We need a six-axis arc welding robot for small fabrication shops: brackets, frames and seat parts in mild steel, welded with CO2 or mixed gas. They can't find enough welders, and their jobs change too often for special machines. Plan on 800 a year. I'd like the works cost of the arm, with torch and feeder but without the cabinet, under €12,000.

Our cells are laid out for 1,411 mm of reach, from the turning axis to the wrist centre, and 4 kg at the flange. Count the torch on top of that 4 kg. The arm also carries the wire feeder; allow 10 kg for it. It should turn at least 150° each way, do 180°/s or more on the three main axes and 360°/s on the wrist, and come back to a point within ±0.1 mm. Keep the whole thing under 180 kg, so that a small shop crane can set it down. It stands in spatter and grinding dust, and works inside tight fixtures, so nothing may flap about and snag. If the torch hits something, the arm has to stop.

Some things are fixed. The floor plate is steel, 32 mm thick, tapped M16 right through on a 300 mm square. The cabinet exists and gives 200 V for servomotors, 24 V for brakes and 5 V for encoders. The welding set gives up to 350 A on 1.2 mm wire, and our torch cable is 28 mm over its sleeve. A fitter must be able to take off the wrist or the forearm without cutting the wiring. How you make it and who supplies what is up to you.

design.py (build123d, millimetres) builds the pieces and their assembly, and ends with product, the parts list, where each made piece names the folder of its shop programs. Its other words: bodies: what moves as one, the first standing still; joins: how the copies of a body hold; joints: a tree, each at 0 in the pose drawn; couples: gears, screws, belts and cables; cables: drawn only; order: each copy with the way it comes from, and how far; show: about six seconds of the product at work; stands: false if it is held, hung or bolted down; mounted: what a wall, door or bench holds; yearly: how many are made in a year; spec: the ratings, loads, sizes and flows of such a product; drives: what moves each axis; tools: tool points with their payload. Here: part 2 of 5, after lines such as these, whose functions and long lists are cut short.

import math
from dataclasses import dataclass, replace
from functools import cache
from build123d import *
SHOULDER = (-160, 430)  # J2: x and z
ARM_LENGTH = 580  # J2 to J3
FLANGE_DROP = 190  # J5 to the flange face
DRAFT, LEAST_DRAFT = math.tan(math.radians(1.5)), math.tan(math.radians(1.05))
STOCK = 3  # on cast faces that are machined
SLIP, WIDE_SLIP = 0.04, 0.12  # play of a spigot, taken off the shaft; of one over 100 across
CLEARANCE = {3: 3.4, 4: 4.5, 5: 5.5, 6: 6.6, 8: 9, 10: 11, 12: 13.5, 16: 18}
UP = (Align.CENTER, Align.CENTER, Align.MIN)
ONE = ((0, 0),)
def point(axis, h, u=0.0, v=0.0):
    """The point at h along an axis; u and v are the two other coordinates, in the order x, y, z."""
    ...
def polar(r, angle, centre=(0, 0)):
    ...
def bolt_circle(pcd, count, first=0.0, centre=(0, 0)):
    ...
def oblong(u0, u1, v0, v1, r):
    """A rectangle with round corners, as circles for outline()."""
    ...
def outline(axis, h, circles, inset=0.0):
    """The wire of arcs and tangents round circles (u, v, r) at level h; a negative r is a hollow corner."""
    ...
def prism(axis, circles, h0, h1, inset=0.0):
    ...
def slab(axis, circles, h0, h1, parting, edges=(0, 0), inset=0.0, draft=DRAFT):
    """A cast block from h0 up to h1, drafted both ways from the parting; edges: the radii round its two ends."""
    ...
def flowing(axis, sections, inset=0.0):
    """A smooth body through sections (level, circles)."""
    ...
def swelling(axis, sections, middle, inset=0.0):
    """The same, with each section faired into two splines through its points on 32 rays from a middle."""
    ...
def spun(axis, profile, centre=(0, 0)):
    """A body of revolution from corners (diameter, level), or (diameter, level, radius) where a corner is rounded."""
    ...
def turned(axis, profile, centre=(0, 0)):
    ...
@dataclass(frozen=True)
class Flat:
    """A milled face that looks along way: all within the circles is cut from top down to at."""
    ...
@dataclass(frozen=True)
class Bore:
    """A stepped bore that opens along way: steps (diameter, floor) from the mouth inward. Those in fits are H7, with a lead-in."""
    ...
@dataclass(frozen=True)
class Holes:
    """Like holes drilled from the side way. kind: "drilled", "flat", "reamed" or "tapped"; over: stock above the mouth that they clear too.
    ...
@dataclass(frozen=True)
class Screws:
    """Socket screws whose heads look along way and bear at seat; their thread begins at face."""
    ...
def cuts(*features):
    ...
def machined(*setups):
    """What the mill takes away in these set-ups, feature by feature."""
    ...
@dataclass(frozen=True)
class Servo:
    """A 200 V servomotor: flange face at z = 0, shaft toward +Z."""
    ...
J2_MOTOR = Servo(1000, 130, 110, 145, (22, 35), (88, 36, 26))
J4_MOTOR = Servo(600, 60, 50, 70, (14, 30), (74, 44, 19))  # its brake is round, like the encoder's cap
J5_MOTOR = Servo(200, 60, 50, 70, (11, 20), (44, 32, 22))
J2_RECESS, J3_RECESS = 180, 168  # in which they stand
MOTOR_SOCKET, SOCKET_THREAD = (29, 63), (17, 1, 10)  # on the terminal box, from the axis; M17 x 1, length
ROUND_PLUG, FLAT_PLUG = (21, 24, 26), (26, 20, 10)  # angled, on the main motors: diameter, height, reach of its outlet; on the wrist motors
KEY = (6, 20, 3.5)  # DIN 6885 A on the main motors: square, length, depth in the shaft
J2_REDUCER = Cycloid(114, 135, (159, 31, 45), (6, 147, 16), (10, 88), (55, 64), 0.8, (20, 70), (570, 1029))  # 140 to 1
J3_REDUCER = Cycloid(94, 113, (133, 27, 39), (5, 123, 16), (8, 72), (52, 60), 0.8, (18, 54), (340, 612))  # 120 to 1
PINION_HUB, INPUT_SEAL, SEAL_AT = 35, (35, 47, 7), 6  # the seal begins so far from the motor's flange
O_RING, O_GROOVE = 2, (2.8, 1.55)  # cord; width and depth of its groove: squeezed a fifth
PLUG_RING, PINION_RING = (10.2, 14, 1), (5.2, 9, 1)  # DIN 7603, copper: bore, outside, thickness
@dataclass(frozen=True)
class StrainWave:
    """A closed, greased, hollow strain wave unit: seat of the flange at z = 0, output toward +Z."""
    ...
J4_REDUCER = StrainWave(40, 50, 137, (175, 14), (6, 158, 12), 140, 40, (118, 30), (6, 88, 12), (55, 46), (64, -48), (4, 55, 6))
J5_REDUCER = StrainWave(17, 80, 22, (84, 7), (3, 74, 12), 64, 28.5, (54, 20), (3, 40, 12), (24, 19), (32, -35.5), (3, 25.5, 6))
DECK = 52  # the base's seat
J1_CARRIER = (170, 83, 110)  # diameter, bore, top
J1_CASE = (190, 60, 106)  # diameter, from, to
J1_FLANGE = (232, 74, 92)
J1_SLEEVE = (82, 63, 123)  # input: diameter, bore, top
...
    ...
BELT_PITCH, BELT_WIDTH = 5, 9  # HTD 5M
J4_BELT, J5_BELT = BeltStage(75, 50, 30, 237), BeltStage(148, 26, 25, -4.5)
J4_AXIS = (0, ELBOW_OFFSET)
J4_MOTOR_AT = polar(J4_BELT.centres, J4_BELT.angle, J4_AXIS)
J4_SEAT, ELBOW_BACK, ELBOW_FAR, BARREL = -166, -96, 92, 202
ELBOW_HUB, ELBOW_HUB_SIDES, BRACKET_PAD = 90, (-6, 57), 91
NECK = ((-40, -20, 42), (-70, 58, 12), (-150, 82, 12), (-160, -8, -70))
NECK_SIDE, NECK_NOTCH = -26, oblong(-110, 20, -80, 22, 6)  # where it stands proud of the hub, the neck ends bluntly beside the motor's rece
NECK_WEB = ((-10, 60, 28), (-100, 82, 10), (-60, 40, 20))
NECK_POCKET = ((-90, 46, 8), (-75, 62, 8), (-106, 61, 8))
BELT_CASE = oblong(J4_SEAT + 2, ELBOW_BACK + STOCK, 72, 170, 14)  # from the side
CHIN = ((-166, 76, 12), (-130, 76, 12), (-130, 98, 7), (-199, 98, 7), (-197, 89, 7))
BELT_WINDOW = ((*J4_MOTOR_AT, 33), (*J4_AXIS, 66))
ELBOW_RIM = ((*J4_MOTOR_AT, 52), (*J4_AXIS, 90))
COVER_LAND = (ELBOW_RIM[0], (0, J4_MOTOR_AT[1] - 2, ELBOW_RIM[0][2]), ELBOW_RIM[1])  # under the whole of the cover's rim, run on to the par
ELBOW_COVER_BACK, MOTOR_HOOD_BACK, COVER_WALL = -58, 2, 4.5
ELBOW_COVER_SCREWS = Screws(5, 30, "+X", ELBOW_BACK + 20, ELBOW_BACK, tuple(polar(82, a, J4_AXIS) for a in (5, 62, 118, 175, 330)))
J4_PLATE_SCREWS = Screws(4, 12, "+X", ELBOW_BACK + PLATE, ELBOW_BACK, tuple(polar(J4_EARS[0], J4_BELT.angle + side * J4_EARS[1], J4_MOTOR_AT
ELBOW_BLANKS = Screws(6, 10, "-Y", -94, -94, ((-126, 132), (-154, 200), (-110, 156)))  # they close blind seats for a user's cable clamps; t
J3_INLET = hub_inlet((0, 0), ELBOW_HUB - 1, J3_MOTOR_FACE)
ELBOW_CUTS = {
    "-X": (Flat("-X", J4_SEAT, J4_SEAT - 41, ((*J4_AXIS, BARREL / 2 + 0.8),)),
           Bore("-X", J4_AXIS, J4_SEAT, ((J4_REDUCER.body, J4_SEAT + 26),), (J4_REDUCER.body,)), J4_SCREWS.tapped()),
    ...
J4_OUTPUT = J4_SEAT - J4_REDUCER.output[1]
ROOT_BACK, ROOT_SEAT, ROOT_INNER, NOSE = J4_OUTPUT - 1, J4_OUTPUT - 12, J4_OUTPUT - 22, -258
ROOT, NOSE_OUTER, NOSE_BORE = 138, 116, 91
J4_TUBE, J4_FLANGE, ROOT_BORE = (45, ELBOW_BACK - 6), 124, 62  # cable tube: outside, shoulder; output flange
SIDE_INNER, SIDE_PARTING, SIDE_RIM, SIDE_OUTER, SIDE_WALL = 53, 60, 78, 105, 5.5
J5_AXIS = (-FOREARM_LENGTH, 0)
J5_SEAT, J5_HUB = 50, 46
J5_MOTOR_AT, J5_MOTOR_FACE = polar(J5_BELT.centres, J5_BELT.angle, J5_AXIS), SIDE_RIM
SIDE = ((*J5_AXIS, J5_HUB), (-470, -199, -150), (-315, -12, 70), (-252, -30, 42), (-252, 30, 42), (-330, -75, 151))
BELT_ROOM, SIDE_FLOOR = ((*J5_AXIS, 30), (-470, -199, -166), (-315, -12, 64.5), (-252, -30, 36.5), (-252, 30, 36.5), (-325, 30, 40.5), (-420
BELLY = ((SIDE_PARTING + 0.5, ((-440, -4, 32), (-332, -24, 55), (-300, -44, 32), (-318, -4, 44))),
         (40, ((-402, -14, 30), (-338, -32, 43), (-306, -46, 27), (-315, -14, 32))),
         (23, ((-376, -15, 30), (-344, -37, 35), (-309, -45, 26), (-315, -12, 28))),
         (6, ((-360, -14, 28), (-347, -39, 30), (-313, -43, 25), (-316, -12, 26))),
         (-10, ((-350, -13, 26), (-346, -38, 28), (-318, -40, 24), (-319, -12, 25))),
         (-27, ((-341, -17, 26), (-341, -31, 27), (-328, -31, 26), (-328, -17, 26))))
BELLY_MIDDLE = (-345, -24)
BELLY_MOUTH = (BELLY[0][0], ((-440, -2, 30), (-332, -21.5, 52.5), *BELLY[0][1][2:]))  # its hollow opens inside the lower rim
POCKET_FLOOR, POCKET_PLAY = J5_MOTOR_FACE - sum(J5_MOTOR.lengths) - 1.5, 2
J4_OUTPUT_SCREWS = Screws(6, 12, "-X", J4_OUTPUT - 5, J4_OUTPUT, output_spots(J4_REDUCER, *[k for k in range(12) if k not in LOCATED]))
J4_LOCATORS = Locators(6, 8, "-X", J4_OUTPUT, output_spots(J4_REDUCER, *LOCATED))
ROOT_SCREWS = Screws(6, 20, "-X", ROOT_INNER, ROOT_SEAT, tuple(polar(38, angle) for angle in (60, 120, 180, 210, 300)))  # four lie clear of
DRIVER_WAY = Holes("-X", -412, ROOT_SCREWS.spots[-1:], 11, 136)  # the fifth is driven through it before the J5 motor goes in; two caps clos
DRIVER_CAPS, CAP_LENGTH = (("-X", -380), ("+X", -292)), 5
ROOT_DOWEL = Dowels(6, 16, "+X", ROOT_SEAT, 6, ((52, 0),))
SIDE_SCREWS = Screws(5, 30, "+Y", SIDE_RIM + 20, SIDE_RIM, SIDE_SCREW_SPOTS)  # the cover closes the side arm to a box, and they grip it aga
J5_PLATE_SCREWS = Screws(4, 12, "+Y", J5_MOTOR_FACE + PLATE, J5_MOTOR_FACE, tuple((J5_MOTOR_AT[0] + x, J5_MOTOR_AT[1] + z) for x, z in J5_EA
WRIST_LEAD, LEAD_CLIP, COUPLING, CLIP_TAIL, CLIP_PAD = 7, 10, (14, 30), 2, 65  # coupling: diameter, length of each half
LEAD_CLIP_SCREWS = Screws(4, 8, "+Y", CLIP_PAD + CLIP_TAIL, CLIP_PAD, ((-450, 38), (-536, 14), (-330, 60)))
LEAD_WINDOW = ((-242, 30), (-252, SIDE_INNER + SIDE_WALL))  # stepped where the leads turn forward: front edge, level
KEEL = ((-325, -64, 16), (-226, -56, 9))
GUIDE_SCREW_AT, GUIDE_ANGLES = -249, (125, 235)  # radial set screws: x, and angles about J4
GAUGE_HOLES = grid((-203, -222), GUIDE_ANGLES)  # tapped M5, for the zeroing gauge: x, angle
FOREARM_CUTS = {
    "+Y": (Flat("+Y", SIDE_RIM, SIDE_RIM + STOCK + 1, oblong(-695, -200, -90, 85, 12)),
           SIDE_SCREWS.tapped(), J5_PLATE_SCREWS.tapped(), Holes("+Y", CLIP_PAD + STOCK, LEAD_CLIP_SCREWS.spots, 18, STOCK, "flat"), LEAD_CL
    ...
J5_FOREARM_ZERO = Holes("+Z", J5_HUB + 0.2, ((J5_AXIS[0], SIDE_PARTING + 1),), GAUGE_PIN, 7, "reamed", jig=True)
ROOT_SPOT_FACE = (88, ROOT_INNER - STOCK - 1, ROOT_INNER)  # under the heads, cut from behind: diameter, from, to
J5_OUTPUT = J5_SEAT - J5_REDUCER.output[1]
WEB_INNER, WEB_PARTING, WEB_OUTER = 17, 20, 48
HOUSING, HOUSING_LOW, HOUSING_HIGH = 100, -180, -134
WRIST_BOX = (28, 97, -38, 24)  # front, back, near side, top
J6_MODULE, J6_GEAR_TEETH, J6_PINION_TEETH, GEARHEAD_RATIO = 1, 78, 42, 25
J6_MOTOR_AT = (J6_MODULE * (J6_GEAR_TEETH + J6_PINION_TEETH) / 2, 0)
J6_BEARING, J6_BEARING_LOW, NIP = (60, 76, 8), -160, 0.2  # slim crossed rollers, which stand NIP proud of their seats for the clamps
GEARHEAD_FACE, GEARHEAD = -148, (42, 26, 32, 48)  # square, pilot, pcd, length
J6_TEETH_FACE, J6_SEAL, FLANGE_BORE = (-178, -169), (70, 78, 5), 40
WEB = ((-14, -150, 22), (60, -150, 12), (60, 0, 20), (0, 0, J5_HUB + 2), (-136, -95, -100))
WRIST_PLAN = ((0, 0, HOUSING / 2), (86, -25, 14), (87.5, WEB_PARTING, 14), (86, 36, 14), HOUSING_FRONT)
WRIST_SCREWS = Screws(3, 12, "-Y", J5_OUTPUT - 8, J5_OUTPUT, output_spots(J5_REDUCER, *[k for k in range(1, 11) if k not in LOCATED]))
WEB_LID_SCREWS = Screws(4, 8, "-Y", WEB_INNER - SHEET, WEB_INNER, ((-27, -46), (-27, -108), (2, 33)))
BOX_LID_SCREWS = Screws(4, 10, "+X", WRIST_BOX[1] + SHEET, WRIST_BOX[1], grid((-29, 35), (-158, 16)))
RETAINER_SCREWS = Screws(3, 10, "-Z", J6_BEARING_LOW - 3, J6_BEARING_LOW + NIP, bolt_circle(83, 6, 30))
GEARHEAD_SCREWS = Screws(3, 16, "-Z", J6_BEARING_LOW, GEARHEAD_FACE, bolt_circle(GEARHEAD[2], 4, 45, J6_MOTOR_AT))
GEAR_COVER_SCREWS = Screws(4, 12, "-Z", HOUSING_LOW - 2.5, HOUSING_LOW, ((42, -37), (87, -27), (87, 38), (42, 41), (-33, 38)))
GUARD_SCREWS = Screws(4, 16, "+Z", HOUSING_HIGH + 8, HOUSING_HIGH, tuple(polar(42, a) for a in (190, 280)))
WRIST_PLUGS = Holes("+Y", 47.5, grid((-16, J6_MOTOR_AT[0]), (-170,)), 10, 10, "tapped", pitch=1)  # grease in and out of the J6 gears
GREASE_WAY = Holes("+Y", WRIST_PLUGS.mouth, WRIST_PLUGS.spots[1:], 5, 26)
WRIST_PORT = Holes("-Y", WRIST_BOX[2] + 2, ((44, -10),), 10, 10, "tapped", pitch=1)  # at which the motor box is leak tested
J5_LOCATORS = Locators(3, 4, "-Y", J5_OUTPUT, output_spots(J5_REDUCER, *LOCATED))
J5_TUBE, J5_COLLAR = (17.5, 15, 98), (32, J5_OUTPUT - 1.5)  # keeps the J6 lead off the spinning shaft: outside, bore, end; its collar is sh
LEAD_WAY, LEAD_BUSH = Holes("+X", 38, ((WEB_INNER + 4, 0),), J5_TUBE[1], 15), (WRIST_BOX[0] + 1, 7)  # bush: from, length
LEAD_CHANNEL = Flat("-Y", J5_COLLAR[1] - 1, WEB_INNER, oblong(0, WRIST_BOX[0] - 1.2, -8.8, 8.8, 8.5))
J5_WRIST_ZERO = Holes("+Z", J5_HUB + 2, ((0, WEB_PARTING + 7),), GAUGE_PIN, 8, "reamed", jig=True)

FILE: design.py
WRIST_CUTS = {
    "-Z": (Flat("-Z", HOUSING_LOW, HOUSING_LOW - STOCK - 2, oblong(-58, 108, -58, 58, 12)),
           Bore("-Z", (0, 0), HOUSING_LOW, ((91, RETAINER_SCREWS.face), (J6_BEARING[1], J6_BEARING_LOW + J6_BEARING[2]), (70, HOUSING_HIGH - 6), (FLANGE_BORE + 2, HOUSING_HIGH + STOCK + 1)), (91, J6_BEARING[1])),
           Bore("-Z", J6_MOTOR_AT, HOUSING_LOW, ((48, J6_BEARING_LOW), (GEARHEAD[1], GEARHEAD_FACE + STOCK + 1)), (GEARHEAD[1],)),
           RETAINER_SCREWS.tapped(), GEARHEAD_SCREWS.clear(STOCK + 1), GEAR_COVER_SCREWS.tapped()),
    "+Y": (Flat("+Y", J5_OUTPUT, J5_OUTPUT + STOCK + 1, ((0, 0, J5_REDUCER.body / 2 + 1.5),)), Bore("+Y", (0, 0), J5_OUTPUT, (J5_COLLAR, (27, WEB_INNER - 4))),
           *J5_LOCATORS.mates("+Y", J5_OUTPUT, J5_LOCATORS.d + 1), Holes("+Y", HOUSING / 2 + 1, WRIST_PLUGS.spots, 16, HOUSING / 2 + 1 - WRIST_PLUGS.mouth, "flat"), WRIST_PLUGS, GREASE_WAY),
    "-Y": (Flat("-Y", WEB_INNER, -HOUSING / 2 - 1, oblong(-70, WRIST_BOX[0] - 1, HOUSING_HIGH, 62, 9)),
           WRIST_SCREWS.sunk(WEB_INNER), WRIST_SCREWS.clear(), WEB_LID_SCREWS.tapped(), Holes("-Y", WRIST_BOX[2], WRIST_PORT.spots, 16, 2, "flat", 1), WRIST_PORT, LEAD_CHANNEL,
           Flat("-Y", WRIST_BOX[2] + 2, WRIST_BOX[2] - 1, oblong(72, 104, -126, -118, 3.5))),  # a notch for the gauge's finger
    "+X": (Flat("+X", WRIST_BOX[1], WRIST_BOX[1] + STOCK + 2, oblong(-48, 56, HOUSING_LOW - 8, 34, 12)),
           Flat("+X", J6_MOTOR_AT[0] - 23, WRIST_BOX[1], oblong(-29, 29, GEARHEAD_FACE, GEARHEAD_FACE + 20, 7)),
           BOX_LID_SCREWS.tapped(), LEAD_WAY),
}


# ================================================================ castings: each is its skin, less its cored room, less what is milled
@cache
def base_skin():
    with BuildPart() as skin:
        add(slab("Z", oblong(-FOOT / 2, FOOT / 2, -FOOT / 2, FOOT / 2, 20), -STOCK, FOOT_HEIGHT, -STOCK, (0, 3)))
        add(spun("Z", [(0, 5), (DRUM + 0.7, 5), (DRUM - 6, DRUM_HEIGHT, 2), (0, DRUM_HEIGHT)]))
        box = slab("Z", oblong(100, BOX_END + STOCK + 2.5, -BOX_HALF, BOX_HALF, 12), -STOCK, BOX_TOP + STOCK, -STOCK, draft=LEAST_DRAFT)
        add(box - slab("Z", oblong(40, BOX_FRONT, -140, 140, 8), DRUM_HEIGHT - 2, BOX_TOP + 10, BOX_TOP + 10, (3, 0)))
    return skin.part


@cache
def base_rooms():
    """The well of the J1 reducer; the cable room under the deck with its tunnel to the box."""
    inner = DRUM - 2 * BASE_WALL
    well = spun("Z", [(0, DECK - STOCK + 6), (J1_CARRIER[0] - 8, DECK - STOCK + 6), (J1_CARRIER[0] - 4, DECK + 6), (184, DECK + 6), (200, WELL_FLOOR, 5), (inner - 2, WELL_FLOOR, 6),
                      (inner - 3, J1_FLANGE[1]), (2 * STOP_LUG_RADIUS + 6, J1_FLANGE[2] - 8), (2 * STOP_LUG_RADIUS + 6, DRUM_HEIGHT + 4), (0, DRUM_HEIGHT + 4)])
    ridge = slab("Z", oblong(J1_FLANGE[0] / 2 - 1, DRUM / 2, -STOP_RIDGE[0] - 0.3, STOP_RIDGE[0] + 0.3, 3), DECK, STOP_RIDGE[1], DECK, (0, 1))
    with BuildPart() as ways:
        add(slab("Z", ((0, 0, inner / 2 - 4),), -STOCK - 4, DECK_UNDER, -STOCK - 4, (0, 6)))
        add(slab("Z", oblong(120, 200, -70, 70, 10), 8, DECK_UNDER - 2, 8, (3, 5)))
        add(slab("Z", oblong(DRUM / 2 + 2, BOX_END - 9, -BOX_HALF + 8, BOX_HALF - 8, 24), BOX_FLOOR, DRUM_HEIGHT - 10, BOX_FLOOR, (5, 5)))
        add(slab("Z", oblong(BOX_FRONT + 8, BOX_END - 11, -76, 76, 6), 100, BOX_TOP + STOCK + 4, BOX_TOP + 10))
        add(slab("Y", ((*EARTH_SCREW.spots[0], 12),), -BOX_HALF, EARTH_SCREW.face + 14, -BOX_HALF, (0, 2)), mode=Mode.SUBTRACT)
        add(prism("Y", ((*J1_INLET[0].spots[0], 9),), J1_RISER.spots[0][1] - 3, DRUM / 2), mode=Mode.SUBTRACT)  # rib round the grease gallery
    return well - ridge, ways.part


def casting(skin, rooms, setups, slanted=()):
    """slanted: (place, holes) that are drawn in a frame of their own."""
    with BuildPart() as piece:
        add(skin)
        for room in rooms:
            add(room, mode=Mode.SUBTRACT)
        for tools in machined(*setups.values()):
            add(tools, mode=Mode.SUBTRACT)
        for place, holes in slanted:
            add([place * hole for hole in holes.solids()], mode=Mode.SUBTRACT)
    return piece.part


def make_base():
    return casting(base_skin(), base_rooms(), BASE_CUTS | {"jig": BASE_JIG})


def gusset_cone(radius, face, centre):
    """The cone that blends a hub of the lower arm into its beam."""
    return spun("Y", [(0, face + 1), (2 * radius - 4, face + 1), (2 * radius + 84, ARM_INNER + 2), (2 * radius + 84, ARM_PARTING + 3), (0, ARM_PARTING + 3)], centre)


@cache
def turret_skin():
    boss_low = J1_FLANGE[2] - STOCK
    with BuildPart() as skin:
        above = lambda z: slab("Y", oblong(-200, 200, z, 400, 5), -200, 200, 0, draft=LEAST_DRAFT)
        add(spun("Z", [(0, 80), (242, 80), (244, SKIRT_LOW - 8, 6), (270, SKIRT_LOW + 6), (0, SKIRT_LOW + 6)]) & above(boss_low - 2))
        add(spun("Z", [(0, 140), (SKIRT, 140), (SKIRT - 2, SKIRT_HIGH, 4), (SKIRT - 26, SKIRT_HIGH + 4, 8), (170, 222), (0, 226)]) & above(SKIRT_LOW - 1))
        add(spun("Z", [(0, 100), (68, 101, 4), (72, SKIRT_LOW + 1), (0, SKIRT_LOW + 1)], J1_MOTOR_AT))  # round the J1 pinion
        add(slab("Y", TUB_SIDE, -110, 110, 0) & prism("Z", TUB_PLAN, 150, 400))
        add(slab("Y", oblong(60, 210, TURRET_TOP - 11, TURRET_TOP + STOCK + 0.5, 5), -110, 110, 0) & prism("Z", TOWER_LIP, 150, 400))
        add(slab("Y", CHEEK, CHEEK_NEAR, CHEEK_FAR, 0, (5, 8)))
        add(slab("Y", SLING_LUG, 0, 36, 0, (0, 6)))
        add(slab("Y", STOP_LUG, 60, STOP_LUG_END, 60, (0, 4)))
        add(slab("Y", REAR_LUG, 80, REAR_LUG_END, REAR_LUG_END, (0, 4), draft=-LEAST_DRAFT))
        add(slab("Y", J1_STOP_LUG, -J1_STOP_HALF, J1_STOP_HALF, 0) & prism("Z", ((0, 0, STOP_LUG_RADIUS),), 80, SKIRT_HIGH))
        add(slab("Y", ((*SHOULDER, J2_RECESS / 2 - STOCK),), CHEEK_NEAR - 1, J2_MOTOR_FACE - STOCK, CHEEK_NEAR - 1, (0, 3)), mode=Mode.SUBTRACT)
        add(slab("Y", ((*SHOULDER, J2_REDUCER.body / 2),), J2_CARRIER_FACE + 4 + STOCK, CHEEK_FAR + 1, CHEEK_FAR + 1, (3, 0)), mode=Mode.SUBTRACT)
        add(Pos(0, -GUSSET_PLAY, 0) * gusset_cone(*J2_HUB, SHOULDER), mode=Mode.SUBTRACT)
    return skin.part


@cache
def turret_rooms():
    """The tub that holds the J1 motor and the harness, and J1's gear chamber."""
    floor = TUB_FLOOR
    with BuildPart() as tub:
        add(prism("Z", TUB_PLAN, floor - 1, TURRET_TOP, TURRET_WALL) & prism("Y", TUB_ROOM, -110, 110))
        add(spun("Z", [(0, floor), (SKIRT - 44, floor, 4), (SKIRT - 44, SKIRT_HIGH - 2, 4), (166, 213), (0, 213)]))
        add(slab("Y", CHEEK_ROOM, CHEEK_NEAR + 12, CHEEK_FAR - 12, 0, (6, 6)))
        add(prism("Z", HATCH, TURRET_TOP - 30, TURRET_TOP + 12))
        add(prism("Z", oblong(J1_MOTOR_AT[0] - 70, J1_MOTOR_AT[0] + 68, -70, 70, 26), floor, TURRET_TOP + 12))
        add(prism("Z", MOTOR_PAD, floor - 1, TURRET_FLOOR + STOCK, 1), mode=Mode.SUBTRACT)
    chamber = spun("Z", [(0, J1_FLANGE[2] - 12), (J1_CASE[0] - 2 * STOCK, J1_FLANGE[2] - 12), (J1_CASE[0] - 2 * STOCK, J1_CASE[2] - 1), (164, J1_CASE[2] - 1), (164, CHAMBER_TOP - STOCK), (0, CHAMBER_TOP - STOCK)])
    return tub.part, chamber


def make_turret():
    return casting(turret_skin(), turret_rooms(), TURRET_CUTS, CHEEK_HOLES)


def arm_sections(rows, wall=0.0):
    """Across the beam: a flat inner face, sides that lean in from the parting, a round back."""
    small = ARM_PARTING - ARM_INNER
    return [(z, ((x0 + small + wall, ARM_PARTING + wall, small), (x1 - small - wall, ARM_PARTING + wall, small),
                 (x1 - r - 0.05 * (y - ARM_PARTING), y - r, r - wall), (x0 + r + 0.05 * (y - ARM_PARTING), y - r, r - wall))) for z, x0, x1, y, r in rows]


@cache
def arm_skin():
    with BuildPart() as skin:
        add(flowing("Z", arm_sections(ARM_ROWS)))
        add(prism("X", ARM_RAMP, -130, 130), mode=Mode.SUBTRACT)
        for z, (r, face), reducer, carrier, toward in ((0, J2_HUB, J2_REDUCER, J2_CARRIER_FACE, (28, 130, 70)), (ARM_LENGTH, J3_HUB, J3_REDUCER, J3_CARRIER_FACE, (50, 462, 56))):
            add(spun("Y", [(0, HUB_FACE - 1), (2 * r - 2, HUB_FACE - 1), (2 * r + 2, HUB_FACE + 8, 5), (2 * r + 30, 200), (0, 200)], (0, z)), mode=Mode.SUBTRACT)
            add(spun("Y", [(0, face - STOCK), (2 * r - 2, face - STOCK), (2 * r, ARM_PARTING), (2 * r - 3, HUB_FACE + 1.8), (0, HUB_FACE + 1.8)], (0, z)))
            add(gusset_cone(r, face, (0, z)) & slab("Y", ((0, z, r - 5), toward), face, ARM_PARTING + 0.5, ARM_PARTING))
            add(slab("Y", ((0, z, reducer.body / 2 - 6),), face - STOCK - 1, carrier + reducer.gears[1] + 3, face - STOCK - 1, (0, 3)), mode=Mode.SUBTRACT)
        add(slab("Y", ARM_LID, 160, ARM_PAD + STOCK, 160, inset=-2))
        add(slab("Y", oblong(30, 90, 487, 517, 12), 120, HOLDER_PAD + STOCK, 120))
        add([slab("Y", pad, ARM_INNER - PAD_HEIGHT, ARM_INNER + 2, ARM_PARTING, draft=0.5) for pad in SADDLE_PADS])
    return skin.part


@cache
def arm_rooms():
    with BuildPart() as room:
        add(flowing("Z", arm_sections(ARM_ROWS[1:-1], ARM_WALL)) & Solid.make_box(400, 400, 374, Plane((-200, 0, 108))))
        add(prism("Y", oblong(22, 94, 202, 398, 12), ARM_PAD - 14, ARM_PAD), mode=Mode.SUBTRACT)
        for spot in SADDLE_SCREWS.spots:
            add(slab("Y", ((*spot, 11),), ARM_INNER, SADDLE_SCREWS.face, ARM_INNER), mode=Mode.SUBTRACT)
        add(slab("X", ((*J3_BUFFER.spots[0], 20),), -46, 0, -46), mode=Mode.SUBTRACT)
        add(slab("Y", ARM_SLOT, 135, ARM_PAD + STOCK + 4, 135))
    return (room.part,)


def make_lower_arm():
    return casting(arm_skin(), arm_rooms(), ARM_CUTS)


@cache
def elbow_skin():
    front, back = J4_SEAT - STOCK, ELBOW_BACK + STOCK
    with BuildPart() as skin:
        add(spun("X", [(0, front - 4), (BARREL - 1, front - 4), (BARREL, front + 26, 5), (BARREL - 14, front + 36, 8), (BARREL - 18, back + 4), (0, back + 4)], J4_AXIS)
            & slab("Y", oblong(front - 1, back + 1, 60, 340, 5), -110, ELBOW_FAR + STOCK, 0, draft=LEAST_DRAFT))
        add(slab("Y", BELT_CASE, -100, ELBOW_FAR - 1, 0, (11, 10)))
        add(prism("X", COVER_LAND, back - 24, back + 4) & slab("Y", oblong(back - 18, back + 1, 60, 340, 5), -110, ELBOW_FAR + STOCK, 0, draft=LEAST_DRAFT))
        add(slab("Y", ((0, 0, ELBOW_HUB),), *ELBOW_HUB_SIDES, 0, (2, 6)))
        add(slab("Y", NECK, NECK_SIDE, ELBOW_HUB_SIDES[1] - 1, 0, (8, 6)))
        add(slab("Y", NECK_NOTCH, NECK_SIDE - 1, ELBOW_HUB_SIDES[0], NECK_SIDE - 1, (0, 3)), mode=Mode.SUBTRACT)
        add(slab("Y", NECK_WEB, 0, ELBOW_HUB_SIDES[1] - 2, 0, (0, 5)))
        add(slab("Y", CHIN, -2, ELBOW_FAR - 4, 0, (0, 4)))
        add(slab("Y", oblong(10, 64, 40, BRACKET_PAD + STOCK, 6), -3, 54, 0))
        add(slab("Y", NECK_POCKET, 6, ELBOW_HUB_SIDES[1] + 1, ELBOW_HUB_SIDES[1] + 1, (5, 0)), mode=Mode.SUBTRACT)
        add(slab("Y", ((0, 0, J3_RECESS / 2 - STOCK),), -28, -1, -28, (0, 3)), mode=Mode.SUBTRACT)
        add(slab("Y", ((0, 0, J3_REDUCER.body / 2),), J3_CARRIER_FACE + 4 + STOCK, ELBOW_HUB_SIDES[1] + 1, ELBOW_HUB_SIDES[1] + 1, (3, 0)), mode=Mode.SUBTRACT)
    return skin.part

@cache
def elbow_rooms():
    """The room of the J4 unit and its belt."""
    with BuildPart() as room:
        add(prism("X", ((*J4_AXIS, J4_REDUCER.body / 2 - STOCK),), J4_SEAT - 8, J4_SEAT + 30))
        add(prism("X", ((J4_MOTOR_AT[0], J4_MOTOR_AT[1] + 2, 36), (54, 110, 26), (*J4_AXIS, 84)), J4_SEAT + 22, ELBOW_BACK - 8))
        for spot in ELBOW_COVER_SCREWS.spots + J4_PLATE_SCREWS.spots:
            add(prism("X", ((*spot, 7),), ELBOW_BACK - 17 if spot in ELBOW_COVER_SCREWS.spots else ELBOW_BACK - 12, ELBOW_BACK), mode=Mode.SUBTRACT)
        for spot in ELBOW_BLANKS.spots[::2]:
            add(prism("Y", ((*spot, 8),), -100, -75), mode=Mode.SUBTRACT)
        add(prism("X", BELT_WINDOW, ELBOW_BACK - 20, ELBOW_BACK + 8))
    return (room.part,)


def radial(x, angle, r):
    """A place on the forearm's nose, or on the elbow's barrel, whose Z looks away from J4."""
    return Location(Plane(point("X", x, *polar(r, angle)), z_dir=point("X", 0, *polar(1, angle))))


J4_BARREL_ZERO = [(Pos(0, *J4_AXIS) * radial(J4_SEAT + 11, 145, 0), Holes("+Z", BARREL / 2, ONE, GAUGE_PIN, 9, "reamed", jig=True))]


def make_elbow_housing():
    return casting(elbow_skin(), elbow_rooms(), ELBOW_CUTS | {"jig": J3_INLET}, J4_BARREL_ZERO)


MOTOR_HOOD, CAP_HOLE, CABLE_WAY = ((*J4_MOTOR_AT, 49.5),), 57.5, 42  # the J4 motor's brake stands out of the hood's end in a grommet, which grips it; that round the torch cable leaves no way for a finger
LEAD_SOCKETS = tuple(polar(73, angle, J4_AXIS) for angle in (310, 286))  # of J5 and J6: they stand on the lead tray, and their threads pass the cover
ELBOW_COVER_CUTS = {
    "-X": (Flat("-X", ELBOW_BACK, ELBOW_BACK - STOCK - 1, oblong(-108, 100, 66, 300, 12)),),
    "+X": (ELBOW_COVER_SCREWS.sunk(ELBOW_COVER_BACK, 1), ELBOW_COVER_SCREWS.clear(), Bore("+X", J4_AXIS, ELBOW_COVER_BACK + 1, ((CABLE_WAY, ELBOW_COVER_BACK - 6),)),
           Bore("+X", J4_MOTOR_AT, MOTOR_HOOD_BACK + 1, ((CAP_HOLE, MOTOR_HOOD_BACK - 6),)), Holes("+X", ELBOW_COVER_BACK, LEAD_SOCKETS, SOCKET_THREAD[0] + 2, COVER_WALL + 1.5, over=1)),
}


@cache
def elbow_cover_skin():
    low = ELBOW_BACK - STOCK
    with BuildPart() as skin:
        add(slab("X", ELBOW_RIM, low, ELBOW_COVER_BACK, low, (0, 9)))
        add(slab("X", MOTOR_HOOD, ELBOW_COVER_BACK - 12, MOTOR_HOOD_BACK, low, (0, 14)))
    return skin.part


@cache
def elbow_cover_rooms():
    low = ELBOW_BACK - STOCK - 1
    with BuildPart() as room:
        add(slab("X", ELBOW_RIM, low, ELBOW_COVER_BACK - COVER_WALL, low, (0, 5), COVER_WALL))
        add(slab("X", MOTOR_HOOD, ELBOW_COVER_BACK - 8, MOTOR_HOOD_BACK - COVER_WALL, low, (0, 9), COVER_WALL))
        for spot in ELBOW_COVER_SCREWS.spots:
            add(slab("X", ((*spot, 6.5),), low - 1, ELBOW_COVER_BACK, low - 1, draft=-DRAFT), mode=Mode.SUBTRACT)
    return (room.part,)


def make_elbow_cover():
    return casting(elbow_cover_skin(), elbow_cover_rooms(), ELBOW_COVER_CUTS)


@cache
def forearm_skin():
    back, waist = ROOT_BACK + STOCK, ROOT_BACK - 18
    shoulder = ((NOSE + 8, 8 - NOSE_OUTER / 2, 8), (waist, 20 - ROOT / 2, 20), (back + 6, 4 - ROOT / 2, 3.9), (back + 6, ROOT / 2 - 4, 3.9), (waist, ROOT / 2 - 20, 20), (NOSE + 8, NOSE_OUTER / 2 - 8, 8))
    with BuildPart() as skin:
        add(slab("Y", SIDE, SIDE_INNER, SIDE_RIM + STOCK, SIDE_PARTING, (5, 0)))
        add(slab("Y", ((*J5_AXIS, J5_HUB - 2),), J5_SEAT - STOCK, SIDE_PARTING, SIDE_PARTING))
        belly = swelling("Y", BELLY, BELLY_MIDDLE)
        add(belly.fillet(7, belly.faces().sort_by(Axis.Y)[0].edges()))
        drafted = slab("Y", oblong(NOSE - 20, back + 0.8, -90, 90, 5), -80, 80, SIDE_PARTING, draft=LEAST_DRAFT)
        add(spun("X", [(0, back + 3), (ROOT - 3, back + 3), (ROOT - 3, waist, 20), (NOSE_OUTER - 5, NOSE + 2, 7), (0, NOSE + 2)]) & drafted)
        add(slab("Y", KEEL, -14, SIDE_PARTING + 1, SIDE_PARTING, (6, 0)))
        add(slab("Y", shoulder, -2, SIDE_PARTING + 3, SIDE_PARTING, (0, 2)) & drafted)
    return skin.part


@cache
def forearm_rooms():
    """The belt room with the pocket of the J5 motor, the bore of the nose, and the window for the leads between them."""
    with BuildPart() as room:
        add(slab("Y", BELT_ROOM, SIDE_INNER + SIDE_FLOOR, SIDE_RIM + 8, SIDE_RIM + 8, (3, 0)))
        for spot in SIDE_SCREWS.spots:
            add(slab("Y", ((*spot, 6.5),), SIDE_INNER, SIDE_RIM + 10, SIDE_INNER), mode=Mode.SUBTRACT)
        add(slab("Y", ((*J5_AXIS, J5_HUB - 2),), SIDE_INNER, SIDE_RIM - 12, SIDE_INNER), mode=Mode.SUBTRACT)
        add(swelling("Y", [(y + 2, circles) for y, circles in (BELLY_MOUTH, *BELLY[1:4])], BELLY_MIDDLE, SIDE_WALL + 2))
        add(prism("X", ((*DRIVER_WAY.spots[0], 10),), DRIVER_WAY.mouth, DRIVER_CAPS[0][1] + 1), mode=Mode.SUBTRACT)  # boss round the front cap
        (x, z), half, brake_end = J5_MOTOR_AT, J5_MOTOR.frame / 2 + POCKET_PLAY, J5_MOTOR_FACE - sum(J5_MOTOR.lengths[:2]) - 1.5
        add(prism("Y", oblong(x - half, x + half, z - half, z + half, 10), brake_end, SIDE_RIM))
        add(prism("Y", oblong(x - half - FLAT_PLUG[2], x, z - FLAT_PLUG[0] / 2 - POCKET_PLAY, z + FLAT_PLUG[0] / 2 + POCKET_PLAY, 4), brake_end + 5, SIDE_RIM))
        add(prism("Y", ((x, z, half - 3),), POCKET_FLOOR, brake_end + 1))
        for spot in J5_PLATE_SCREWS.spots:  # posts under the motor's plate
            add(prism("Y", ((*spot, 6.5),), 0, SIDE_RIM + 10), mode=Mode.SUBTRACT)
        for spot in LEAD_CLIP_SCREWS.spots:
            add(slab("Y", ((*spot, 6.5),), SIDE_INNER, CLIP_PAD + 2, SIDE_INNER), mode=Mode.SUBTRACT)
        add(prism("X", ((0, 0, NOSE_BORE / 2),), NOSE - 6, ROOT_INNER - STOCK))
        add(prism("X", ((0, 0, J4_TUBE[0] / 2),), ROOT_INNER - 8, ROOT_BACK - 4))
        for front, floor in LEAD_WINDOW:
            add(prism("Y", oblong(front, -224, -18, 18, 5), floor, SIDE_RIM))
    return (room.part,)


NOSE_HOLES = [*[(radial(GUIDE_SCREW_AT, a, 0), Holes("+Z", 60, ONE, 5, 17, "tapped")) for a in GUIDE_ANGLES],
              *[(radial(x, a, 0), Holes("+Z", 69, ONE, 5, 14, "tapped")) for x, a in GAUGE_HOLES]]


def make_forearm():
    with BuildPart() as forearm:
        add(casting(forearm_skin(), forearm_rooms(), FOREARM_CUTS | {"jig": (DRIVER_WAY, J5_FOREARM_ZERO)}, NOSE_HOLES))
        add(prism("X", ((0, 0, ROOT_SPOT_FACE[0] / 2),), *ROOT_SPOT_FACE[1:]), mode=Mode.SUBTRACT)
    return forearm.part


LEAD_DOME, DOME_TOP = ((*J5_AXIS, 19), (J5_AXIS[0] + 58, 0, 18)), SIDE_OUTER + 26  # where the J6 lead turns
SIDE_COVER_CUTS = {
    "-Y": (Flat("-Y", SIDE_RIM, SIDE_RIM - STOCK - 1, oblong(-695, -200, -90, 85, 12)),),
    "+Y": (SIDE_SCREWS.sunk(SIDE_OUTER, 1), SIDE_SCREWS.clear()),
}


@cache
def side_cover_skin():
    low = SIDE_RIM - STOCK
    with BuildPart() as skin:
        add(slab("Y", SIDE, low, SIDE_OUTER, low, (0, 14), 0.4))
        add(slab("Y", LEAD_DOME, SIDE_OUTER - 6, DOME_TOP, low, (0, 12)))
    return skin.part


@cache
def side_cover_rooms():
    low = SIDE_RIM - STOCK - 1
    with BuildPart() as room:
        add(slab("Y", SIDE, low, SIDE_OUTER - 4.5, low, (0, 9), 5.4))
        add(slab("Y", LEAD_DOME, SIDE_OUTER - 6, DOME_TOP - 4, low, (0, 8), 4))
        for spot in SIDE_SCREWS.spots:
            add(slab("Y", ((*spot, 6),), low - 1, SIDE_OUTER, low - 1, draft=-DRAFT), mode=Mode.SUBTRACT)
    return (room.part,)


def make_forearm_cover():
    return casting(side_cover_skin(), side_cover_rooms(), SIDE_COVER_CUTS)


@cache
def wrist_skin():
    front, back, near, top = WRIST_BOX
    low = HOUSING_LOW - STOCK
    with BuildPart() as skin:
        add(slab("Y", WEB, WEB_INNER - STOCK, WEB_OUTER, WEB_PARTING, (0, 6)))
        add(slab("Y", oblong(front, back + STOCK + 1, HOUSING_LOW + 10, top, 8), near, WEB_OUTER - 2, WEB_PARTING, (5, 4)))
        add(slab("Y", oblong(-100, 54, -54, 100, 36), J5_OUTPUT + STOCK, WEB_OUTER + 2, WEB_OUTER + 2, (4, 0)), mode=Mode.SUBTRACT)  # clear of the forearm's hub
        add(prism("Z", WRIST_PLAN, low - 3, HOUSING_HIGH + 5) & slab("Y", oblong(-70, 120, low - 1, HOUSING_HIGH + STOCK, 4), -60, 60, WEB_PARTING))
    return skin.part


@cache
def wrist_rooms():
    """The box of the J6 motor."""
    with BuildPart() as room:
        add(slab("X", oblong(-30, 30, GEARHEAD_FACE + 2 * STOCK, WRIST_BOX[3] - 8, 10), J6_MOTOR_AT[0] - 23.5, WRIST_BOX[1] + 10, WRIST_BOX[1] + 10, (3, 0), draft=0.01))
    return (room.part,)


WRIST_GAUGE_HOLES = [(Rot(0, 0, angle), Holes("+X", HOUSING / 2 + 1, ((aside, HOUSING_HIGH - 14),), 5, 10, "tapped")) for angle, aside in ((232, 0), (270, 22))]  # for the zeroing gauge


def make_wrist_body():
    return casting(wrist_skin(), wrist_rooms(), WRIST_CUTS | {"+Z": (GUARD_SCREWS.tapped(), J5_WRIST_ZERO)}, WRIST_GAUGE_HOLES)


# ================================================================ gears, shafts and pulleys
def gear_outline(module, teeth):
    """Involute teeth of 20 degrees, one of them on +X, thinned by a twentieth of the module."""
    pitch, pressure = module * teeth / 2, math.radians(20)
    base, root, tip = pitch * math.cos(pressure), pitch - 1.25 * module, pitch + module
    involute = lambda a: math.tan(a) - a
    half = lambda r: math.degrees((math.pi / 2 - 0.05) / teeth + involute(pressure) - involute(math.acos(min(base / r, 1))))
    low, edges, step = max(base, root), [], 360 / teeth
    for k in range(teeth):
        at = lambda r, side, k=k: polar(r, k * step + side * half(r))
        for side in (-1, 1):
            edges.append(Edge.make_three_point_arc(at(low, side), at((low + tip) / 2, side), at(tip, side)))
            edges += [Edge.make_line(at(root, side), at(low, side))] if low > root else []
        edges.append(Edge.make_three_point_arc(at(tip, -1), at(tip, 0), at(tip, 1)))
        edges.append(Edge.make_three_point_arc(at(root, 1), polar(root, (k + 0.5) * step), at(root, -1, k + 1)))
    return Face(Wire(edges))


def tooth_gaps(module, teeth, z0, z1):
    """What the hob takes from a blank."""
    ring = Face(Wire.make_circle(module * (teeth / 2 + 2)), [gear_outline(module, teeth).outer_wire()])
    return Solid.extrude(Pos(0, 0, z0) * ring, (0, 0, z1 - z0))


@dataclass(frozen=True)
class Pinion:
    """An input pinion on a main motor's keyed shaft; z = 0 is the motor's flange."""
    module: float
    teeth: int
    face: tuple
    end: float
    screw: int  # length of the M5 end screw
    ring: float = 0  # of the sealing ring under its head

    @property
    def outside(self):
        tip, neck = self.module * (self.teeth + 2), math.floor(self.module * (self.teeth - 2.5))
        if neck > PINION_HUB:
            return [(PINION_HUB, 6, 1), (PINION_HUB, self.face[0]), (tip, self.face[0], 0.5), (tip, self.face[1], 0.5), (PINION_HUB, self.face[1]), (PINION_HUB, self.end, 1)]
        return [(PINION_HUB, 6, 0.5), (PINION_HUB, 41, 2), (neck, 41), (neck, self.face[0]), (tip, self.face[0]), (tip, self.end, 0.5)]


J1_PINION = Pinion(J1_MODULE, J1_PINION_TEETH, (30, 44), 48, 25)
J2_PINION, J3_PINION = (Pinion(r.module, r.teeth[0], (wall + r.gears[0] - 1, wall + r.gears[1]), wall + r.gears[1], screw, PINION_RING[2]) for r, wall, screw in
                        ((J2_REDUCER, J2_CARRIER_FACE - J2_MOTOR_FACE, 65), (J3_REDUCER, J3_CARRIER_FACE - J3_MOTOR_FACE, 60)))
SHAFT_D, SHAFT_LENGTH = J2_MOTOR.shaft
KEYWAY_TOP, CHIP_ROOM = SHAFT_D / 2 + 2.8, (28.5, SHAFT_LENGTH - 3)  # DIN 6885; the groove in which the broach ends: diameter, from
PINION_INSIDE = [(CLEARANCE[5], SHAFT_LENGTH), (CHIP_ROOM[0], SHAFT_LENGTH), CHIP_ROOM, (SHAFT_D, CHIP_ROOM[1]), (SHAFT_D, 6, 0.5)]


def input_pinion(p):
    with BuildPart() as pinion:
        add(turned("Z", [*p.outside, (CLEARANCE[5], p.end), *PINION_INSIDE]))
        add(tooth_gaps(p.module, p.teeth, *p.face), mode=Mode.SUBTRACT)
        with Locations((KEYWAY_TOP / 2, 0, 0)):
            Box(KEYWAY_TOP, KEY[0], CHIP_ROOM[1] + 1, align=UP, mode=Mode.SUBTRACT)
    return pinion.part


def make_j1_pinion():
    return input_pinion(J1_PINION)


def make_j2_pinion():
    return input_pinion(J2_PINION)


def make_j3_pinion():
    return input_pinion(J3_PINION)


GEAR_WEB = J1_GEAR_FACE[0] + 7
CENTRE_GEAR_SCREWS = Screws(5, 14, "+Z", GEAR_WEB, J1_SLEEVE[2], bolt_circle(73, 6))
CENTRE_GEAR = [(J1_SLEEVE[0], J1_GEAR_FACE[0], 0.5), (J1_MODULE * (J1_GEAR_TEETH + 2), J1_GEAR_FACE[0], 0.5), (J1_MODULE * (J1_GEAR_TEETH + 2), J1_GEAR_FACE[1], 0.5),
               (134, J1_GEAR_FACE[1]), (124, GEAR_WEB), (J1_SLEEVE[1], GEAR_WEB, 0.5), (J1_SLEEVE[1], J1_SLEEVE[2]), (J1_SLEEVE[0], J1_SLEEVE[2])]


def make_centre_gear():
    with BuildPart() as gear:
        add(turned("Z", CENTRE_GEAR))
        add(tooth_gaps(J1_MODULE, J1_GEAR_TEETH, *J1_GEAR_FACE), mode=Mode.SUBTRACT)
        add(cuts(CENTRE_GEAR_SCREWS.clear()), mode=Mode.SUBTRACT)
    return gear.part


def o_groove(d, level):
    """The corners of an O-ring's groove in a spigot of diameter d, upward."""
    (width, depth), low = O_GROOVE, level - O_GROOVE[0] / 2
    return [(d, low), (d - 2 * depth, low), (d - 2 * depth, low + width), (d, low + width)]


def face_groove(bore, level, inward):
    """The same in a face, for a ring of this bore, outward; inward: 1 or -1, the way into the metal."""
    (width, depth), d = O_GROOVE, bore + O_RING - O_GROOVE[0]
    return [(d, level), (d, level + inward * depth), (d + 2 * width, level + inward * depth), (d + 2 * width, level)]


TUBE_RING = DECK - 5
LINER_CATCHES = tuple((J1_TUBE[2] + J1_TUBE[3] + side * LINER_GROOVE[1]) / 2 for side in (-1, 1))  # the flanks of the groove
J1_TUBE_PROFILE = [(J1_TUBE[0] - SLIP, J1_TUBE[2], 0.5), *o_groove(J1_TUBE[0] - SLIP, TUBE_RING), (J1_TUBE[0] - SLIP, DECK), (J1_SLEEVE[0], DECK, 0.5), (J1_SLEEVE[0], J1_TUBE_SCREWS.seat, 0.5), (J1_TUBE[0], J1_TUBE_SCREWS.seat),
                   (J1_TUBE[0], J1_TUBE[3], 1), (J1_TUBE[1], J1_TUBE[3], 0.5), (J1_TUBE[1], LINER_CATCHES[1]), (LINER_GROOVE[0], LINER_CATCHES[1]), (LINER_GROOVE[0], LINER_CATCHES[0]), (J1_TUBE[1], LINER_CATCHES[0]),
                   (J1_TUBE[1], J1_TUBE[2], 0.5)]
J1_TUBE_HOLES = (J1_TUBE_SCREWS.clear(), replace(J1_RISER, mouth=J1_TUBE_SCREWS.seat, depth=J1_TUBE_SCREWS.seat - DECK + 0.5))
LINER_LENGTH, LINER_SEAT, LINER_MOUTH = (J1_TUBE[3] - J1_TUBE[2]) / 2 - 0.5, J1_TUBE[1] + 0.1, 3.5  # the last is a radius
BARB_BACK, BARB_LAND, BARB_TIP = LINER_LENGTH - LINER_BARB[1], 0.5, J1_TUBE[1] - 0.6  # from its land the barb tapers to a tip that enters the tube free
LINER = [(J1_TUBE[0] - 0.5, -J1_LINER[1], 0.3), (J1_TUBE[0] - 0.5, 0), (LINER_SEAT, 0), (LINER_SEAT, BARB_BACK), (LINER_BARB[0], BARB_BACK), (LINER_BARB[0], BARB_BACK + BARB_LAND),
         (BARB_TIP, LINER_LENGTH), (J1_LINER[0], LINER_LENGTH, 0.4), (J1_LINER[0], -J1_LINER[1])]  # z = 0 is the tube's end


def make_j1_cable_tube():
    return drilled_round(J1_TUBE_PROFILE, *J1_TUBE_HOLES)


def make_j1_tube_liner():
    with BuildPart() as liner:
        add(turned("Z", LINER))
        fillet(liner.edges().group_by(Axis.Z)[0].sort_by(SortBy.RADIUS)[0], LINER_MOUTH)
    return liner.part


STOP_PIN_PROFILE = [(0, -STOP_PIN[1]), (STOP_PIN[0] + 0.06, -STOP_PIN[1], 2), (STOP_PIN[0] + 0.06, STOP_PIN[2], 1), (0, STOP_PIN[2])]  # z = 0 is the turret's face


def make_j1_stop_pin():
    return drilled_round(STOP_PIN_PROFILE)


TUBE_COLLAR = (ROOT_BORE - 1, ROOT_SEAT + 3)  # screwed into a recess of the output flange: diameter, rear face
J4_TUBE_SCREWS = Screws(3, 8, "-X", ROOT_SEAT, TUBE_COLLAR[1], bolt_circle(54, 3, 60))
J4_FLANGE_PROFILE = [(J4_FLANGE - WIDE_SLIP, ROOT_SEAT, 0.5), (J4_FLANGE - WIDE_SLIP, J4_OUTPUT, 0.5),
                     (J4_TUBE[0], J4_OUTPUT), (J4_TUBE[0], TUBE_COLLAR[1], 0.5), (TUBE_COLLAR[0] + 0.5, TUBE_COLLAR[1]), (TUBE_COLLAR[0] + 0.5, ROOT_SEAT, 0.3)]
J4_FLANGE_HOLES = (J4_OUTPUT_SCREWS.sunk(ROOT_SEAT), J4_OUTPUT_SCREWS.clear(), ROOT_SCREWS.tapped(J4_OUTPUT - ROOT_SEAT + 2), J4_TUBE_SCREWS.tapped(),
                   Holes("-X", ROOT_SEAT, ROOT_DOWEL.spots, ROOT_DOWEL.d, J4_OUTPUT - ROOT_SEAT + 0.5, "reamed"), *J4_LOCATORS.mates("-X", ROOT_SEAT, J4_OUTPUT - ROOT_SEAT + 0.5))
# The tube keeps the cables off the spinning shaft and off each other: it turns with the forearm, and the torch cable and the two motor leads have a bore each. A lead is threaded
# through the wide bore with its plug on, and pressed sideways through the slot into its own. Behind the shoulder the tube is a drum round the torch cable, on which the leads wind
DRUM_END, LEAD_DRUM = ELBOW_COVER_BACK - COVER_WALL - 2.5, (-4.5, 0, 17.5)  # y, z, radius
J4_TUBE_PROFILE = [(0, ROOT_SEAT), (TUBE_COLLAR[0], ROOT_SEAT, 0.3), (*TUBE_COLLAR, 0.3), (J4_TUBE[0] - WIDE_SLIP, TUBE_COLLAR[1]), (J4_TUBE[0] - WIDE_SLIP, DRUM_END), (0, DRUM_END)]
TORCH_BORE = Holes("-X", ROOT_SEAT, (LEAD_DRUM[:2],), 30, DRUM_END - ROOT_SEAT + 0.5, "flat")
WOUND, LEAD_ANGLES = LEAD_DRUM[2] + WRIST_LEAD / 2, (-15, 15)  # radius of a lead on the drum; J5's and J6's, seen from its middle
LEAD_BORES = Holes("-X", ROOT_SEAT, tuple(polar(WOUND, angle, LEAD_DRUM[:2]) for angle in LEAD_ANGLES), WRIST_LEAD + 1, J4_TUBE[1] - ROOT_SEAT + 0.5)
LEAD_SLOT = (WRIST_LEAD - 0.5, WOUND + 3)  # width, and reach from the drum's middle
J5_TUBE_PROFILE = [(J5_COLLAR[0] - SLIP, J5_COLLAR[1], 0.3), (J5_COLLAR[0] - SLIP, J5_OUTPUT), (J5_TUBE[0], J5_OUTPUT), (J5_TUBE[0], J5_TUBE[2], 0.3), (J5_TUBE[1], J5_TUBE[2], 0.6), (J5_TUBE[1], J5_COLLAR[1], 0.8)]


def make_j4_output_flange():
    return drilled_round(J4_FLANGE_PROFILE, *J4_FLANGE_HOLES, axis="X")


def make_j4_cable_tube():
    with BuildPart() as tube:
        add(drilled_round(J4_TUBE_PROFILE, TORCH_BORE, LEAD_BORES, J4_TUBE_SCREWS.clear(), axis="X"))
        add(prism("X", ((0, 0, J4_TUBE[0]),), J4_TUBE[1], DRUM_END + 1) - prism("X", (LEAD_DRUM,), J4_TUBE[1], DRUM_END + 1), mode=Mode.SUBTRACT)
        with Locations((ROOT_SEAT - 1, *LEAD_DRUM[:2])):
            Box(TORCH_BORE.depth + 2, *LEAD_SLOT[::-1], align=(Align.MIN, Align.MIN, Align.CENTER), mode=Mode.SUBTRACT)
    return tube.part


def make_j5_cable_tube():
    return drilled_round(J5_TUBE_PROFILE, axis="Y")


PULLEY_FACE, PULLEY_RIM, BELT_LINE = 10.5, 1.5, 0.57  # the cords lie so far above the tips
GROOVE_DEPTH, GROOVE_ROOT, GROOVE_TIP, GROOVE_FLANK = 2.16, 1.6, 0.48, 6  # HTD 5M to ISO 13050: depth, radii at root and tip, angle of the flanks
BELT_TOOTH = (2.06, 1.49, 0.43)  # HTD 5M: height, radius, radius at its foot
PULLEY_HUB, SET_SCREW = 28, (4, 6)


@dataclass(frozen=True)
class Pulley:
    """z = 0 is the motor's flange, or the end of the reducer's input shaft; the teeth run from z for PULLEY_FACE, with a rim at one end."""
    teeth: int
    z: float
    rim_low: bool
    motor: Servo = None
    hub: float = 0  # on a motor: length of the hub under the rim
    reducer: StrainWave = None
    web: float = 0
    first: float = 0  # angle of the first groove

    @property
    def tips(self):
        return round(self.teeth * BELT_PITCH / math.pi - 2 * BELT_LINE, 2)

    @property
    def groove(self):
        """The groove on +X as circles for outline(): its root, the round tip on each side, and its mouth out in the air."""
        r, flank = self.tips / 2, math.radians(GROOVE_FLANK)
        root = r - GROOVE_DEPTH + GROOVE_ROOT
        aside = GROOVE_ROOT + GROOVE_TIP - root * math.sin(flank)
        x, y = polar(r - GROOVE_TIP, GROOVE_FLANK + math.degrees(math.asin(aside / (r - GROOVE_TIP))))
        return (root, 0, GROOVE_ROOT), (x, -y, -GROOVE_TIP), (r + 2, -y - 1, GROOVE_ROOT), (r + 2, y + 1, GROOVE_ROOT), (x, y, -GROOVE_TIP)

    @property
    def profile(self):
        z0, z1, rim = self.z, self.z + PULLEY_FACE, math.ceil(self.tips) + 5
        outside = [(rim, z0 - PULLEY_RIM), (rim, z0), (self.tips, z0), (self.tips, z1, 0.3)] if self.rim_low else [(self.tips, z0, 0.3), (self.tips, z1), (rim, z1), (rim, z1 + PULLEY_RIM)]
        if self.hub:
            outside = [(PULLEY_HUB, outside[0][1] - self.hub, 0.5), (PULLEY_HUB, outside[0][1]), *outside]
        low, high = outside[0][1], outside[-1][1]
        if not self.reducer:
            return [*outside, (self.motor.shaft[0], high, 0.3), (self.motor.shaft[0], low, 0.3)]
        end, bore = self.reducer.end[0], self.reducer.shaft[1]
        return [*outside, (end, high), (end, self.web), (bore, self.web, 0.3), (bore, 0), (end, 0), (end, low, 0.5)]

    @property
    def screws(self):
        d, pcd, count = self.reducer.input_screws
        return Screws(d, self.web + 4, "+Z", self.web, 0, bolt_circle(pcd, count))

    @property
    def set_screw(self):
        """Level, and radius at which its hole begins."""
        return (self.z - PULLEY_RIM - self.hub / 2, PULLEY_HUB / 2) if self.hub else (self.z + PULLEY_FACE / 2, self.tips / 2)


J4_DRIVER, J4_DRIVEN = Pulley(J4_BELT.driver, 16, True, J4_MOTOR, 8, first=180 / J4_BELT.driver), Pulley(J4_BELT.driven, -0.5, True, reducer=J4_REDUCER, web=6)
J5_DRIVER, J5_DRIVEN = Pulley(J5_BELT.driver, 7, False, J5_MOTOR), Pulley(J5_BELT.driven, -0.5, True, reducer=J5_REDUCER, web=4)


def pulley(p):
    with BuildPart() as wheel:
        add(turned("Z", p.profile))
        with PolarLocations(0, p.teeth, p.first):
            add(prism("Z", p.groove, p.z, p.z + PULLEY_FACE), mode=Mode.SUBTRACT)
        add(cuts(p.screws.clear() if p.reducer else set_screw_hole(p)), mode=Mode.SUBTRACT)
    return wheel.part


def set_screw_hole(p):
    level, r = p.set_screw
    return Holes("+X", r, ((0, level),), SET_SCREW[0], r - p.motor.shaft[0] / 2 + 1.5, "tapped")


def make_j4_motor_pulley():
    return pulley(J4_DRIVER)


def make_j4_input_pulley():
    return pulley(J4_DRIVEN)


def make_j5_motor_pulley():
    return pulley(J5_DRIVER)


def make_j5_input_pulley():
    return pulley(J5_DRIVEN)

def belt_path(stage, s, h):
    """The point s along a belt, anticlockwise from the far side of the driven pulley at the origin, and h outside its cords."""
    (r1, r2), c = stage.radii, stage.centres
    lean = math.asin((r1 - r2) / c)
    run, wrap1, wrap2 = c * math.cos(lean), r1 * (math.pi / 2 + lean), r2 * (math.pi / 2 - lean)
    s %= stage.teeth * BELT_PITCH
    if s > stage.teeth * BELT_PITCH / 2:
        x, y = belt_path(stage, max(stage.teeth * BELT_PITCH - s, 0), h)
        return x, -y
    if s < wrap1:
        return polar(r1 + h, 180 + math.degrees(s / r1))
    if s < wrap1 + run:
        return polar(s - wrap1, math.degrees(lean), polar(r1 + h, math.degrees(lean) - 90))
    return polar(r2 + h, math.degrees((s - wrap1 - run - wrap2) / r2), (c, 0))


def make_belt(stage):
    """Round the driven pulley at the origin and the driver on +X; its width is centred on z = 0."""
    height, r, foot = BELT_TOOTH
    tooth = ((-r - foot, 0), (-r - 0.29 * foot, -0.29 * foot), (-r, -foot), (0, -height), (r, -foot), (r + 0.29 * foot, -0.29 * foot), (r + foot, 0), (BELT_PITCH / 2, 0))
    spots = [(*belt_path(stage, k * BELT_PITCH + u, h - BELT_LINE + 0.03), -BELT_WIDTH / 2) for k in range(stage.teeth) for u, h in tooth]
    arcs = [(spots * 2)[k:k + 3] for k in range(0, len(spots), 2)]
    inside = Wire([Edge.make_line(a, c) if k % 4 == 3 else Edge.make_three_point_arc(a, b, c) for k, (a, b, c) in enumerate(arcs)])
    back = outline("Z", -BELT_WIDTH / 2, ((0, 0, stage.radii[0] + 1.15), (stage.centres, 0, stage.radii[1] + 1.15)))
    with BuildPart() as belt:
        extrude(Face(back, [inside]), BELT_WIDTH, dir=(0, 0, 1))
    return belt.part


# ---------------------------------------------------------------- J6: flange, pinion, bearing rings and cover
FLANGE_FACE, CLAMP_RING = -FLANGE_DROP, (66, 8)
BEARING_TOP = J6_BEARING_LOW + J6_BEARING[2]
HOLLOW_FLANGE = [(J6_SEAL[0], FLANGE_FACE, 1), (J6_SEAL[0], J6_TEETH_FACE[0]), (J6_MODULE * (J6_GEAR_TEETH + 2), J6_TEETH_FACE[0], 0.3), (J6_MODULE * (J6_GEAR_TEETH + 2), J6_TEETH_FACE[1], 0.3),
                 (65, J6_TEETH_FACE[1]), (65, J6_BEARING_LOW), (J6_BEARING[0], J6_BEARING_LOW), (J6_BEARING[0], BEARING_TOP - NIP, 0.5), (FLANGE_BORE, BEARING_TOP - NIP, 0.5), (FLANGE_BORE, FLANGE_FACE, 0.5)]
CLAMP_SCREWS = Screws(4, 40, "-Z", FLANGE_FACE + 5, BEARING_TOP, bolt_circle(50.5, 4))
INSULATION = 3  # between flange and shock sensor
SENSOR_SCREWS = Screws(5, 20, "-Z", FLANGE_FACE - 10, FLANGE_FACE, bolt_circle(58, 4, 45))
FLANGE_DOWELS = Holes("-Z", FLANGE_FACE, bolt_circle(58, 2, 22.5), 4, 6, "reamed")
FLANGE_HOLES = (CLAMP_SCREWS.sunk(FLANGE_FACE), CLAMP_SCREWS.clear(), SENSOR_SCREWS.tapped(), FLANGE_DOWELS)


def make_hollow_flange():
    with BuildPart() as flange:
        add(turned("Z", HOLLOW_FLANGE))
        add(tooth_gaps(J6_MODULE, J6_GEAR_TEETH, *J6_TEETH_FACE), mode=Mode.SUBTRACT)
        for tools in machined(FLANGE_HOLES):
            add(tools, mode=Mode.SUBTRACT)
    return flange.part


CLAMP_RING_PROFILE = [(CLAMP_RING[0], BEARING_TOP, 0.5), (CLAMP_RING[0], BEARING_TOP + CLAMP_RING[1], 0.5), (FLANGE_BORE, BEARING_TOP + CLAMP_RING[1], 1.5), (FLANGE_BORE, BEARING_TOP, 0.5)]
RETAINER_PROFILE = [(90.5, RETAINER_SCREWS.seat, 0.3), (90.5, J6_BEARING_LOW, 0.3), (71, J6_BEARING_LOW, 0.3), (71, RETAINER_SCREWS.seat, 0.3)]


def drilled_round(profile, *holes, axis="Z"):
    with BuildPart() as ring:
        add(turned(axis, profile))
        for tools in machined(holes):
            add(tools, mode=Mode.SUBTRACT)
    return ring.part


def make_inner_ring_clamp():
    return drilled_round(CLAMP_RING_PROFILE, CLAMP_SCREWS.tapped(CLAMP_RING[1] + 2))


def make_outer_ring_clamp():
    return drilled_round(RETAINER_PROFILE, RETAINER_SCREWS.clear())


# z = 0 is the gearhead's face; its shaft is 10 across, with a 3 mm key
GEARHEAD_SHAFT, GEARHEAD_KEY, GEARHEAD_KEY_AT = (10, 26), (3, 16, 1.8), 8
J6_PINION_FACE = (GEARHEAD_FACE - J6_TEETH_FACE[1] - 0.5, GEARHEAD_FACE - J6_TEETH_FACE[0] + 0.5)
J6_PINION_SEAT, J6_KEYWAY_TOP = GEARHEAD_SHAFT[1] + 0.5, GEARHEAD_SHAFT[0] / 2 + 1.4
# The pinion is split. In mesh, its outer half is turned against the inner one until both flanks bear at the tightest tooth, and is clamped there.
J6_SPLIT, J6_SPIGOT, J6_TIPS = sum(J6_PINION_FACE) / 2, 20, J6_MODULE * (J6_PINION_TEETH + 2)
J6_TAKE_UP = 0.25  # degrees between the halves: 0.09 of the 0.1 by which the teeth are thinned
J6_PINION = [(18, 6, 0.5), (18, J6_PINION_FACE[0]), (J6_TIPS, J6_PINION_FACE[0], 0.3), (J6_TIPS, J6_SPLIT), (J6_SPIGOT - SLIP, J6_SPLIT), (J6_SPIGOT - SLIP, J6_PINION_FACE[1], 0.3),
             (16, J6_PINION_FACE[1]), (16, J6_PINION_SEAT), (GEARHEAD_SHAFT[0], J6_PINION_SEAT), (GEARHEAD_SHAFT[0], 6, 0.3)]
J6_PINION_HALF = [(J6_TIPS, J6_SPLIT), (J6_TIPS, J6_PINION_FACE[1], 0.3), (J6_SPIGOT, J6_PINION_FACE[1], 0.3), (J6_SPIGOT, J6_SPLIT, 0.3)]
SPLIT_SCREWS = Screws(3, 8, "+Z", J6_SPLIT + 2.5, J6_SPLIT, bolt_circle(29, 4, 45))
